**Product**
A replaceable valve cartridge for the hot side of a two-handle basin tap. It serves tap makers and the plumbers who repair their taps.

**Why**
Worn valves drip and turn stiffly. A plumber should be able to swap one with a spanner and a screwdriver.

**Goals**
- Shut to fully open in a quarter turn, opening anticlockwise; stays where it is left
- At least 12 L/min with 1 bar across the cartridge
- Turning torque no more than 0.2 N m at 3 bar
- 500,000 open-and-shut cycles
- Recognisable as the hot one when out of the tap

**Must fit** (heights from the tap's landing face)
- Tap: G1/2 female thread, core 18.63 mm; counterbore 21.8 mm, 2.5 mm deep; spout gallery 9 to 16 mm down; flat inlet seat 22.8 to 23.3 mm down
- Trim bell: M23.4x1 thread, 4.4 to 7.4 mm up; 26 mm clear diameter below it
- Handle: 9 mm hub with 40 V serrations of 90°, gripping 9 mm; spindle tip 30.3 mm up; M4 screw entering 7 mm
- Fitter's 17 mm hexagon socket

**Loads and environment**
- Drinking water up to 90 °C and 8.6 bar; 35 bar proof without leak or damage
- Tightened to 12 N m
- 120 N on a 50 mm handle lever, against either end of travel
- Handle pressed on with 50 N
- Wetted metal: 0.25% lead at most

**Business**
- 500,000 a year
- Factory cost aim: US$4
- Mass aim: 65 g

**Maker**
A tap and fittings manufacturer with casting, forging, stamping, machining, plating, wire forming, and plastic and rubber moulding, plus outside suppliers of seals, springs, technical ceramics and standard hardware.

The designer's answer:

**What the tap leaves open**

The tap fixes the outside at both ends. The nose must pass an 18.63 mm thread core, and the inlet seat varies by 0.5 mm in depth. Between them I must fit a valve, its stops and its seals.

For 12 L/min at 1 bar, water reaches about 14.1 m/s. With a discharge coefficient of 0.6, the passage needs 200 cm³/s / (0.6 × 14.1 m/s) = 24 mm². The hardest load on the spindle is a hand on the lever: 120 N × 50 mm = 6 N m, with 120 N sideways at the same time.

**Closing in a quarter turn**

A rubber washer on a rising spindle is cheap. Over an 11.5 mm seat it must lift 24 / (π × 11.5) = 0.66 mm, plus about 0.5 mm to release the squeezed rubber. That needs a lead of some 4.7 mm per turn. On an 8 mm thread the helix angle is 10.6°, while greased brass holds only to about 6°, so water pressure could open the valve.

Two lapped alumina discs sliding on each other need no lift, and hard faces suit 500,000 cycles. The fixed disc has two opposed ports within an 11.5 mm circle, with about 40 mm² of area. The moving disc has matching cut-outs. When shut, its lobes cover each radial port edge by 1 mm. Water passes through the ports, turns outward in the cut-outs and leaves by two side windows.

**Holding the discs together in an 18.4 mm nose**

A screwed brass inlet cap would hold the stack independently of the tap. But it adds a turned and threaded piece and more brass, and it still needs soft seals to the disc and to the tap.

Instead, a silicone seat seal does three jobs. It seals to the tap, presses the discs together, and holds them in during handling with a bead in a body groove. Its free face stands 23.8 mm below the flange, so the seat squeezes it by 0.5 to 1.0 mm. The brass ends at 21.8 mm and cannot bottom first. Red silicone marks the hot side. The choice saves a spring and a cap, but leaves the lip without a support ring.

**Keeping hand force out of the ceramic**

If the ceramic carried the stops, 6 N m on a 10 mm blade would pry its slot with at least 600 N at each end. The spindle therefore carries a flat brass bar, 5 mm wide and 14.6 mm across, which meets two lands in the body at each end of 90°. Each contact is about 1.3 × 3.5 mm at a 6.2 mm lever: 6000 / (2 × 6.2 × 4.55) = 106 MPa. Beyond the bar, a 10 × 2.4 mm blade transmits only disc friction.

The spindle is solid at its two O-ring grooves, each 7.1 mm across. Torsion there is 16 × 6000 / (π × 7.1³) = 85 MPa. With the side load added, the equivalent stress is about 150 MPa, below the 200 MPa or more of drawn brass bar.

**Turning easily under thrust**

I estimate 80 N from the squeezed seal. At 3 bar, water adds 0.3 MPa × 170 mm² = 51 N. Once its grease had gone, brass on brass at the spindle collar would need about 131 N × 0.25 × 5.4 mm = 0.18 N m before counting the discs and O-rings. A PTFE washer, with a friction coefficient near 0.07, needs 0.05 N m. It is 0.5 mm thick and sits in a 12.2 mm bore that stops it spreading.

Two greased EPDM rings seal the spindle. Their 1.2 mm cord sits in a 0.95 mm radial gap, a 21% squeeze. Their friction and that of the discs hold the handle's setting.

**The body: brass or plastic**

Glass-filled plastic would help both mass and cost. But tightening to 12 N m pulls with roughly 12 / (0.2 × 0.0208) = 2.9 kN. The thinnest ring that carries this pull, 18.6 mm outside and 16 mm inside, has 71 mm², so it sees 41 MPa. I don't want that held for years in hot plastic. Brass takes it.

A forged blank would save some bar, but the threads, ring groove and landing face would still need turning. I turn the body from bar. The bores step down from the inlet, 15, 12.2 and 9 mm, so one chucking cuts them in line. The hexagon and rough stop pocket are milled and the windows sawn; the stop faces and fixed-disc keyways are broached. A 16 mm recess gives the blind broach chip room, and the keyways run out into the windows.

**Spindle and clip at 500,000 a year**

The spindle is one brass turning with its drive head milled, so there is no separate driver. Its 40 serrations are rolled in the turning set-up instead of being cut one by one, which serves the US$4 aim. An 8 mm neck gives the roll room to run out. The 8.94 mm shank lets the splined end enter the 9 mm guide bore from the inlet.

The collar stops the spindle coming out. A bent clip of 1 mm phosphor bronze wire stops it being pushed in. A groove and a clip replace a threaded retainer, again for cost.

**Bought parts**

The discs come as a lapped pair from a ceramics works. Their rims have 0.3 mm of diametral clearance, and the fixed disc's lugs have 0.2 mm in width, because fired parts vary. The PTFE washer and three O-rings are also bought. The body ring has a 2 mm cord squeezed to 1.6 mm in the tap's counterbore.

**Building it from the inlet end**

1. Grease the thrust washer, slide it to the spindle collar and fit the two greased rings.
2. Push the spindle through the body and snap the clip into its groove above the hexagon.
3. Drop the moving disc on the blade, then the fixed disc into its keyways.
4. Press in the seat seal until its bead snaps.
5. Pass the body ring over the mounting thread on a sleeve.

**Check against the brief**

*Quarter turn:* met, 90° between brass stops, opening anticlockwise. *Stays put:* to be tested. *Hot marking:* met by the red seal.

*Flow:* to be tested. Allowing 4 mm² for disc play, 36 mm² gives about 18 L/min.

*Torque:* to be tested; my estimate is 0.14 N m at 3 bar. *Life:* to be tested. The PTFE washer depends on being greased in step 1; if it still wears through, it needs a filled grade.

*Fits:* met as drawn for the tap, bell, handle and spanner. The body has G1/2 and M23.4x1 threads, a 17 mm hexagon and windows 9.7 to 14.7 mm down. The spindle has 9 mm of full serrations, its tip 30.3 mm up and an M4 hole tapped 8 mm deep. The seal lip is 18.6 mm across, only 0.03 mm under the thread core, so that must be its largest moulded size. The 23.7 mm flange fits inside the bell, below its thread.

*Swap:* met; the hexagon takes the spanner and the M4 handle screw the screwdriver.

*Tightening and handle lever:* met; 41 MPa in the body, 106 MPa at the stops and 150 MPa in the spindle are all below the 200 MPa of drawn brass. *Handle push:* met; 50 N over four wire crossings is 16 MPa in shear, where spring-hard phosphor bronze takes 200 MPa or more.

*8.6 bar and 90 °C:* to be tested. *35 bar proof:* the body's 0.7 mm wall behind a keyway sees 3.5 × 8.5 / 0.7 = 43 MPa, about a fifth of what the brass takes. The complete cartridge misses the target at the loosest seat: with 0.5 mm of squeeze I expect the lip to lift somewhere between 16 and 35 bar, or from 12 bar if the seal is soft and greased. Before release the seal must get a stiff support ring moulded into its lip, at the cost of one more piece; its section has still to be worked out, then proved at 35 bar on a seat 23.3 mm down. The model still has the seal without this ring.

*Lead:* met. The body and spindle are CW724R, a silicon brass with 0.1% lead at most; the common CW617N holds about 2%, eight times the limit.

*Mass:* missed, 72 g against 65 g, because the brass is nearly solid around the guide bore. Taking out 7 g would mean hollowing the body there, with more machining on every piece; can you accept 72 g instead?

*Cost:* not costed; it has to be worked out at 500,000 a year against the US$4 before release. The seal acting as spring, the rolled splines and the wire clip serve it.

design.py (build123d, millimetres) builds the pieces and their assembly, and ends with product, the parts list, where each made piece names the folder of its shop programs. Its other words: bodies: what moves as one, the first standing still; joins: how the copies of a body hold; joints: a tree, each at 0 in the pose drawn; holds_by: the pair that keeps a setting, or hand, or load; flexible: thin and springy; stops: copies that meet at the end of a range; order: each copy with the way it comes from, and how far; show: about six seconds of the product at work; stands: false if it is held, hung or bolted down; mounted: what a wall, door or bench holds; part_of: the larger machine; yearly: how many are made in a year; spec: the ratings, loads, sizes and flows of such a product.

FILE: design.py
"""Quarter-turn ceramic disc tap cartridge, hot side.

Every piece lies about its z axis, +z toward the inlet, +x toward a window.
Stations (..._Z) are measured from the face of the flange that lands on the tap.
"""
from collections import namedtuple
from math import asin, cos, degrees, radians, sin, sqrt, tan

from build123d import *


# Right-hand threads; start is the station at which the groove first crosses +x
Thread = namedtuple("Thread", "major pitch angle depth root_w start turns")
MOUNT = Thread(20.8, 1.814, 55, 1.09, 0.33, 0.9, 5)  # G1/2 A (ISO 228, 20.67 to 20.955) into the tap; flat crests
TRIM = Thread(23.4, 1, 60, 0.55, 0.24, -8.6, 5)  # the usual 0.92 in fine thread for a trim bell

# Body, outside
HEX_FLATS, HEX_CORNERS, HEX_TOP_D = 17, 19.1, 16  # for a 17 mm spanner, corners and crown turned
TOP_Z, HEX_Z = -12.6, -7.4
TRIM_END_Z, TRIM_RELIEF_D = -4.4, 22.1
FLANGE_D, FLANGE_T = 23.7, 3.3
ROOT_D = 18.6  # floor of the O-ring's groove, and the land on which the mounting thread starts
MOUNT_START_Z, MOUNT_END_Z, STEP_Z = 2.5, 8.3, 8.7
BARREL_D, MOUTH_Z = 18.4, 21.8  # passes the 18.63 core of the tap's G1/2 thread
WINDOW_Z, WINDOW_W = 9.7, 5
WINDOW_R, WINDOW_FLOOR = 25, 5.4  # the saw's radius, and how near it comes to the axis
EDGE = 0.3

# Body, inside
GUIDE_D = 9  # reamed
BORE_D = 15
SHOULDER_Z = 2.4
LEAD_L, LEAD_ANGLE = 1, 15  # lead-in for the spindle's O-rings
LAND_D, LAND_Z = 12.2, 8.1  # two stop lands
POCKET_D, TRAVEL = 14.8, 90  # the wings swing between the lands
RECESS_D, RECESS_W = 16, 1.5  # chip room behind the lands
KEY_W, KEY_SPAN = 2.5, 17  # keyways for the fixed disc
CATCH_D, CATCH_Z = 16.4, 19  # groove for the seal's bead, as wide as the chip room

# Thrust washer of PTFE; the bore round it keeps it from spreading
WASHER_D, WASHER_BORE, WASHER_T = 12, 9, 0.5

# Spindle
TIP_Z, TIP_CHAMFER = -30.3, 0.8
SHANK_D = GUIDE_D - 0.06
SPLINES, SPLINE_ROOT_D, SPLINE_ANGLE = 40, 8.35, 90  # 9 mm V serration for the handle, rolled
NECK_D, NECK_Z, NECK_R = 8, -19.6, 1
SCREW_D, SCREW_CORE, SCREW_PITCH = 4, 3.3, 0.7  # M4 handle screw
SCREW_DEPTH, CORE_DEPTH, CENTRE_D = 8, 11, 4.6
CLIP_GROOVE_W = 1.1
CLIP_GROOVE_D, CLIP_GAP = 7.2, 0.15  # its floor, and the gap over the hexagon
RING_GROOVE_D, RING_GROOVE_W, RING_ZS = 7.1, 1.85, (-6, -1)
COLLAR_D, COLLAR_T = WASHER_D, RECESS_W
WING_D, WING_W, WING_T, WING_RELIEF = 14.6, 5, 4.2, 0.2
BLADE_L, BLADE_W, BLADE_H = 10, 2.4, 1.5
CLIP_Z = TOP_Z - CLIP_GAP - CLIP_GROOVE_W
COLLAR_Z = SHOULDER_Z + WASHER_T
WING_Z = COLLAR_Z + COLLAR_T
DRIVE_Z = WING_Z + WING_T

# Clip
WIRE_D, CLIP_BEND_R, CLIP_TIP = 1, 1.5, 2
CLIP_GRIP = 68  # degrees from the mouth to where each leg bears
CLIP_LEG = 5.3  # legs, lobes and hollow back
CLIP_SET = 1  # degrees that each lobe is bent further than it sits
CLIP_TURN = 33  # degrees from the window to the clip's mouth

# Discs, fired to 1% and lapped to thickness; the ports are covered by OVERLAP when shut
DISC_D = BORE_D - 0.3
MOVING_T, FIXED_T = 6.2, 3
PORT_D, PORT_R, OVERLAP = 11.5, 0.8, 1
CUTOUT_DEPTH = 3.7
SLOT_L, SLOT_W, SLOT_DEPTH = 11, 2.5, 1.7
LUG_W, LUG_SPAN = KEY_W - 0.2, KEY_SPAN - 0.3  # each lug stands 1 proud
FIXED_Z = DRIVE_Z + MOVING_T
SEAL_Z = FIXED_Z + FIXED_T

# Seat seal, drawn free; the tap's seat, 22.8 to 23.3 under the flange, squeezes it onto the discs
FACE_Z, SEAL_BORE = 23.8, 11.5
SEAL_NECK_D, LIP_D, LIP_Z, LIP_T = 17.6, 18.6, 22.4, 0.5  # the lip passes the tap's thread too
RIDGES = ((16.2, 23.4), (13.8, FACE_Z))  # diameter and station of the face's ring steps
RIDGE_H = 0.25
BEAD_D, BEAD_W = CATCH_D - 0.1, 1.2  # it snaps into its groove and keeps the discs in
SLEEVE_D, SEAL_SQUEEZE = BORE_D + 0.2, 0.3  # free sizes: it presses on the bore and on the fixed disc

# O-rings, drawn free: bore, cord
BODY_RING = (18.5, 2)  # squeezed by a counterbore of 21.8 in the tap
SPINDLE_RING = (7, 1.2)

WINDOW_TILT = 60
LOW = (Align.CENTER, Align.CENTER, Align.MIN)


def half_section(points):
    """A polygon of (diameter, station) corners, to be revolved."""
    return Polygon(*[(d / 2, z) for d, z in points], align=None)


def body_outside():
    """(diameter, station) from the hexagon's top to the mouth."""
    crown = (HEX_CORNERS - HEX_TOP_D) / 2
    trim = (TRIM.major - TRIM_RELIEF_D) / 2
    flange = (FLANGE_D - TRIM_RELIEF_D) / 2
    mount = (MOUNT.major - ROOT_D) / 2
    return [
        (HEX_TOP_D, TOP_Z), (HEX_CORNERS, TOP_Z + crown), (HEX_CORNERS, HEX_Z),
        (TRIM_RELIEF_D, HEX_Z), (TRIM.major, HEX_Z + trim), (TRIM.major, TRIM_END_Z - trim),
        (TRIM_RELIEF_D, TRIM_END_Z), (TRIM_RELIEF_D, -FLANGE_T), (FLANGE_D, flange - FLANGE_T),
        (FLANGE_D, -EDGE), (FLANGE_D - 2 * EDGE, 0),
        (ROOT_D, 0), (ROOT_D, MOUNT_START_Z), (MOUNT.major, MOUNT_START_Z + mount),
        (MOUNT.major, MOUNT_END_Z - mount), (ROOT_D, MOUNT_END_Z),
        (ROOT_D, STEP_Z), (BARREL_D, STEP_Z + (ROOT_D - BARREL_D) / 2),
        (BARREL_D, MOUTH_Z - EDGE), (BARREL_D - 2 * EDGE, MOUTH_Z)]


def body_inside():
    """(diameter, station) from the mouth to the guide bore."""
    lead_d = GUIDE_D + 2 * LEAD_L * tan(radians(LEAD_ANGLE))
    return [
        (BORE_D + 2 * EDGE, MOUTH_Z), (BORE_D, MOUTH_Z - EDGE), (BORE_D, LAND_Z),
        (LAND_D, LAND_Z), (LAND_D, SHOULDER_Z), (lead_d, SHOULDER_Z),
        (GUIDE_D, SHOULDER_Z - LEAD_L)]


def stop_pocket():
    """What the wings sweep in a quarter turn: a bow tie that leaves two lands."""
    shift = (POCKET_D - WING_W) / 2
    with BuildSketch() as pocket:
        with Locations((shift, -shift), (-shift, shift)):
            Rectangle(POCKET_D, POCKET_D)
        Circle(POCKET_D / 2, mode=Mode.INTERSECT)
        Circle(LAND_D / 2)
    return pocket.sketch


def thread_groove(major, pitch, angle, depth, root_w, start, turns):
    """The groove of a thread, turn by turn."""
    over = 0.1
    mouth_w = root_w + 2 * (depth + over) * tan(radians(angle / 2))
    with BuildPart() as turn:
        with BuildLine() as path:
            Helix(pitch, pitch, major / 2)
        with BuildSketch(Plane.XZ):
            half_section([(major - 2 * depth, root_w / 2), (major - 2 * depth, -root_w / 2),
                          (major + 2 * over, -mouth_w / 2), (major + 2 * over, mouth_w / 2)])
        sweep(path=path.line, is_frenet=True)
    return [Pos(0, 0, start + k * pitch) * turn.part for k in range(turns)]


def make_body():
    grooves = thread_groove(*MOUNT) + thread_groove(*TRIM)
    with BuildPart() as body:
        with BuildSketch(Plane.XZ):
            half_section(body_outside() + body_inside() + [(GUIDE_D, TOP_Z + EDGE), (GUIDE_D + 2 * EDGE, TOP_Z)])
            for d, z in ((RECESS_D, COLLAR_Z), (CATCH_D, CATCH_Z)):
                with Locations((0, z)):
                    Rectangle(d / 2, RECESS_W, align=Align.MIN, mode=Mode.SUBTRACT)
        revolve(axis=Axis.Z)
        # Threads
        for turn in grooves:
            add(turn, mode=Mode.SUBTRACT)
        # Hexagon
        with BuildSketch(Plane.XY.offset(TOP_Z)):
            Circle(FLANGE_D / 2)
            RegularPolygon(HEX_FLATS / 2, 6, major_radius=False, mode=Mode.SUBTRACT)
        extrude(amount=HEX_Z - TOP_Z, mode=Mode.SUBTRACT)
        # Outlet windows
        with BuildSketch(Plane.XY.offset(WINDOW_Z)):
            with PolarLocations(WINDOW_FLOOR + WINDOW_R, 2):
                Circle(WINDOW_R)
        extrude(amount=WINDOW_W, mode=Mode.SUBTRACT)
        # Stop pocket
        with BuildSketch(Plane.XY.offset(WING_Z)):
            add(stop_pocket())
        extrude(amount=LAND_Z - WING_Z, mode=Mode.SUBTRACT)
        # Keyways, which run out into the windows
        with BuildSketch(Plane.XY.offset(MOUTH_Z)):
            RectangleRounded(KEY_SPAN, KEY_W, EDGE)
        extrude(amount=WINDOW_Z + WINDOW_W - MOUTH_Z, mode=Mode.SUBTRACT)
    return body.part


def spindle_outside():
    """(diameter, station) from the tip to the end of the drive head."""
    return [
        (SHANK_D - 2 * TIP_CHAMFER, TIP_Z), (SHANK_D, TIP_Z + TIP_CHAMFER),
        (SHANK_D, COLLAR_Z), (COLLAR_D, COLLAR_Z), (COLLAR_D, WING_Z + WING_RELIEF),
        (WING_D, WING_Z + WING_RELIEF), (WING_D, DRIVE_Z + BLADE_H)]


def make_spindle():
    with BuildPart() as spindle:
        with BuildSketch(Plane.XZ):
            half_section([(0, TIP_Z)] + spindle_outside() + [(0, DRIVE_Z + BLADE_H)])
            with Locations((NECK_D / 2 + NECK_R, NECK_Z)):
                Circle(NECK_R, mode=Mode.SUBTRACT)
            with Locations((CLIP_GROOVE_D / 2, CLIP_Z)):
                Rectangle(SHANK_D, CLIP_GROOVE_W, align=Align.MIN, mode=Mode.SUBTRACT)
            with Locations(*[(RING_GROOVE_D / 2, z) for z in RING_ZS]):
                Rectangle(SHANK_D, RING_GROOVE_W, align=(Align.MIN, Align.CENTER), mode=Mode.SUBTRACT)
        revolve(axis=Axis.Z)
        # Splines
        depth = (GUIDE_D - SPLINE_ROOT_D) / 2
        half = depth * tan(radians(SPLINE_ANGLE / 2))
        with BuildSketch(Plane.XY.offset(TIP_Z)):
            with PolarLocations(SPLINE_ROOT_D / 2, SPLINES):
                Polygon((0, 0), (depth, -half), (depth, half), align=None)
        extrude(amount=NECK_Z - TIP_Z, mode=Mode.SUBTRACT)
        # Tapped hole for the handle screw
        with Locations(Plane(origin=(0, 0, TIP_Z), z_dir=(0, 0, -1))):
            CounterSinkHole(SCREW_CORE / 2, CENTRE_D / 2, CORE_DEPTH, counter_sink_angle=60)
            Hole(SCREW_D / 2, SCREW_DEPTH)
        # Wings, then the blade
        for z, length, width in ((WING_Z, 2 * WING_D, WING_W), (DRIVE_Z, BLADE_L, BLADE_W)):
            with BuildSketch(Plane.XY.offset(z)):
                Circle(WING_D)
                Rectangle(length, width, mode=Mode.SUBTRACT)
            extrude(amount=WING_T + BLADE_H, mode=Mode.SUBTRACT)
    return spindle.part


def clip_path():
    """Start, heading, and (feed, bend, radius) from tip to tip; a positive bend turns left."""
    seat = (CLIP_GROOVE_D + WIRE_D) / 2
    out = Vector(1, 0).rotate(Axis.Z, CLIP_GRIP)
    back = out.rotate(Axis.Z, 90)
    start = out * (seat + CLIP_BEND_R + CLIP_TIP) - back * CLIP_BEND_R
    lobe = out * (seat - CLIP_BEND_R) + back * CLIP_LEG
    gap = seat + lobe.X  # the hollow back touches both lobes and the groove
    back_r = (gap**2 + lobe.Y**2 - CLIP_BEND_R**2) / (2 * (CLIP_BEND_R - gap))
    hollow = degrees(asin(lobe.Y / (back_r + CLIP_BEND_R)))
    lobe_bend = 180 - CLIP_GRIP + hollow
    return start, -out, [
        (CLIP_TIP, -90, CLIP_BEND_R), (CLIP_LEG, lobe_bend, CLIP_BEND_R), (0, -2 * hollow, back_r),
        (0, lobe_bend, CLIP_BEND_R), (CLIP_LEG, -90, CLIP_BEND_R), (CLIP_TIP, 0, 0)]


def make_clip():
    start, heading, moves = clip_path()
    with BuildPart() as clip:
        with BuildLine() as path:
            at, way = start, heading
            for feed, bend, radius in moves:
                if feed:
                    at = Line(at, at + way * feed) @ 1
                if bend:
                    arc = JernArc(at, way, radius, bend)
                    at, way = arc @ 1, arc % 1
        with BuildSketch(Plane(origin=start, z_dir=heading)):
            Circle(WIRE_D / 2)
        sweep(path=path.line)
    return clip.part


def make_thrust_washer():
    with BuildPart() as washer:
        Cylinder(WASHER_D / 2, WASHER_T, align=LOW)
        Hole(WASHER_BORE / 2)
    return washer.part


def sectors(diameter, rotation):
    """Two opposed quadrants, each edge drawn in by half the overlap."""
    with BuildSketch() as pair:
        with PolarLocations(OVERLAP / sqrt(2), 2, start_angle=rotation):
            Rectangle(diameter, diameter, rotation=-45, align=Align.MIN)
        Circle(diameter / 2, mode=Mode.INTERSECT)
        fillet(pair.vertices(), PORT_R)
    return pair.sketch


def make_moving_disc():
    with BuildPart() as disc:
        Cylinder(DISC_D / 2, MOVING_T, align=LOW)
        chamfer(disc.edges().sort_by(Axis.Z)[0], EDGE)
        with BuildSketch(Plane.XY.offset(MOVING_T)):
            add(sectors(2 * DISC_D, TRAVEL))
        extrude(amount=-CUTOUT_DEPTH, mode=Mode.SUBTRACT)
        with BuildSketch():
            RectangleRounded(SLOT_L, SLOT_W, EDGE)
        extrude(amount=SLOT_DEPTH, mode=Mode.SUBTRACT)
    return disc.part


def make_fixed_disc():
    with BuildPart() as disc:
        with BuildSketch() as outline:
            Circle(DISC_D / 2)
            Rectangle(LUG_SPAN, LUG_W)
            fillet(outline.vertices(), EDGE / 2)
            add(sectors(PORT_D, 0), mode=Mode.SUBTRACT)
        extrude(amount=FIXED_T)
    return disc.part


def make_seat_seal():
    back_z, bead_z = SEAL_Z - SEAL_SQUEEZE, CATCH_Z + RECESS_W
    face = [p for d, z in RIDGES for p in ((d + 2 * RIDGE_H, z - RIDGE_H), (d, z))]
    with BuildPart() as seal:
        with BuildSketch(Plane.XZ.shift_origin((0, 0, -SEAL_Z))) as section:
            half_section([
                (SEAL_BORE + 2 * EDGE, back_z), (DISC_D, back_z), (SLEEVE_D, back_z + 2 * EDGE),
                (SLEEVE_D, bead_z - BEAD_W), (BEAD_D, bead_z - BEAD_W / 2), (BEAD_D, bead_z),
                (SLEEVE_D, bead_z), (SLEEVE_D, MOUTH_Z), (SEAL_NECK_D, MOUTH_Z),
                (LIP_D, LIP_Z), (LIP_D, LIP_Z + LIP_T), *face,
                (SEAL_BORE, FACE_Z), (SEAL_BORE, back_z + EDGE)])
            fillet([corner for corner in section.vertices() if corner.Y >= LIP_Z - 0.1], EDGE)
        revolve(axis=Axis.Z)
    return seal.part


def make_o_ring(bore, cord):
    with BuildPart() as ring:
        Torus((bore + cord) / 2, cord / 2)
    return ring.part


AXIS_HEIGHT = FLANGE_D / 2
LYING = Plane((0, 0, AXIS_HEIGHT), (0, -cos(radians(WINDOW_TILT)), sin(radians(WINDOW_TILT))), (1, 0, 0))


def station(z, turn=0):
    return Location(LYING) * Location((0, 0, z), (0, 0, turn))


def point(x, y, z):
    return list(LYING.from_local_coords((x, y, z)))


if __name__ == "__main__":
    spindle_ring = make_o_ring(*SPINDLE_RING)
    assembly = Compound(children=[
        station(0) * make_body(),  # Body-1
        station(0) * make_spindle(),  # Spindle-1
        station(CLIP_Z + CLIP_GROOVE_W - WIRE_D / 2, CLIP_TURN) * make_clip(),  # Clip-1
        station(SHOULDER_Z) * make_thrust_washer(),  # Thrust washer-1
        *[station(z) * spindle_ring for z in RING_ZS],  # Spindle O-ring
        station(DRIVE_Z) * make_moving_disc(),  # Moving disc-1
        station(FIXED_Z) * make_fixed_disc(),  # Fixed disc-1
        station(SEAL_Z) * make_seat_seal(),  # Seat seal-1
        station(MOUNT_START_Z / 2) * make_o_ring(*BODY_RING),  # Body O-ring-1
    ])

BRASS = "brass CW724R"  # silicon brass for drinking water, 0.1% lead at most
INLET = [1, 0, 0]
product = {
    "name": "Quarter-turn ceramic disc tap cartridge",
    "yearly": 500000,
    "part_of": "two-handle basin tap",
    "stands": False,
    "mounted": ["Body-1"],
    "pieces": {
        "Body": {"folder": "body", "material": BRASS, "finish": "brass"},
        "Spindle": {"folder": "spindle", "material": BRASS, "finish": "brass"},
        "Clip": {"folder": "clip", "material": "phosphor bronze", "finish": "phosphor bronze", "flexible": True},
        "Seat seal": {"folder": "seat_seal", "material": "silicone", "finish": "#d0231e rubber"},
        "Thrust washer": {"bought": f"PTFE flat washer {WASHER_BORE} x {WASHER_D} x {WASHER_T}", "material": "PTFE", "finish": "white plastic", "grams": 0.05},
        # The discs come lapped and greased as a pair from a ceramics works, made to these sizes
        "Moving disc": {"bought": f"lapped alumina valve disc {DISC_D} x {MOVING_T}, moving", "material": "alumina ceramic", "finish": "white ceramic", "grams": 2.8},
        "Fixed disc": {"bought": f"lapped alumina valve disc {DISC_D} x {FIXED_T}, fixed, two ports", "material": "alumina ceramic", "finish": "white ceramic", "grams": 1.5},
        "Spindle O-ring": {"bought": "ORING %gx%g" % SPINDLE_RING, "material": "rubber EPDM", "finish": "black rubber"},
        "Body O-ring": {"bought": "ORING %gx%g" % BODY_RING, "material": "rubber EPDM", "finish": "black rubber"},
    },
    # The thrust washer floats, and may turn with either body
    "bodies": {
        "body": ["Body-1", "Thrust washer-1", "Fixed disc-1", "Seat seal-1", "Body O-ring-1"],
        "spindle": ["Spindle-1", "Clip-1", "Spindle O-ring-1", "Spindle O-ring-2", "Moving disc-1"],
    },
    "joins": [["Clip-1", "Spindle-1", "snap"], ["Seat seal-1", "Body-1", "snap"]],
    "joints": [{"name": "valve", "type": "hinge", "on": "body", "moves": "spindle", "at": point(0, 0, 0),
                "axis": [-1, 0, 0], "range": [0, TRAVEL], "holds_by": ["Spindle O-ring-1", "Body-1"]}],
    "stops": [{"joint": "valve", "at": angle, "between": ["Spindle-1", "Body-1"]} for angle in (0, TRAVEL)],
    "order": [
        {"put": ["Body-1"]},
        {"group": "spindle", "steps": [
            {"put": ["Spindle-1"]},
            {"put": ["Thrust washer-1"], "from": [-1, 0, 0], "travel": 36},
            {"put": ["Spindle O-ring-2"], "from": [-1, 0, 0], "travel": 36},
            {"put": ["Spindle O-ring-1"], "from": [-1, 0, 0], "travel": 36}]},
        {"put": ["@spindle"], "from": INLET, "travel": 72},
        {"put": ["Clip-1"], "from": list(-LYING.x_dir.rotate(Axis.X, CLIP_TURN)), "travel": 20},
        {"put": ["Moving disc-1"], "from": INLET, "travel": 78},
        {"put": ["Fixed disc-1"], "from": INLET, "travel": 83},
        {"put": ["Seat seal-1"], "from": INLET, "travel": 88},
        {"put": ["Body O-ring-1"], "from": INLET, "travel": 26},
    ],
    "show": [{"move": {"valve": TRAVEL}, "seconds": 2}, {"move": {"valve": TRAVEL / 3}, "seconds": 1.5},
             {"move": {"valve": TRAVEL}, "seconds": 1}, {"move": {"valve": 0}, "seconds": 1.5}],
    "spec": {
        "size": [FACE_Z - TIP_Z, FLANGE_D, FLANGE_D],
        "grams": 74,  # at the 8.5 g/cm³ of common brass; 72 at the 8.25 of CW724R
        "mates": [["Body-1", "G1/2"], ["Body-1", "M23.4x1"], ["Spindle-1", "M4"]],
        "loads": [{"in": "Body-1", "bar": 35}, {"joint": "valve", "newton_metres": 6},
                  {"on": "Spindle-1", "newtons": 120, "way": [0, 0, -1], "at": point(0, 0, (TIP_Z + NECK_Z) / 2)}],
        "work": [{"drive": "valve", "by": "hand", "out": "valve", "travel": TRAVEL}],
        # Water leaves by both windows alike; each port clears a bore of 3.5
        "flows": [{"of": "water", "bar": 8.6, "in": point(0, 0, MOUTH_Z),
                   "out": point((BORE_D + BARREL_D) / 4, 0, FIXED_Z - CUTOUT_DEPTH / 2),
                   "open": {"valve": TRAVEL}, "shut": {"valve": 0}, "bore": 3.5}],
    },
}
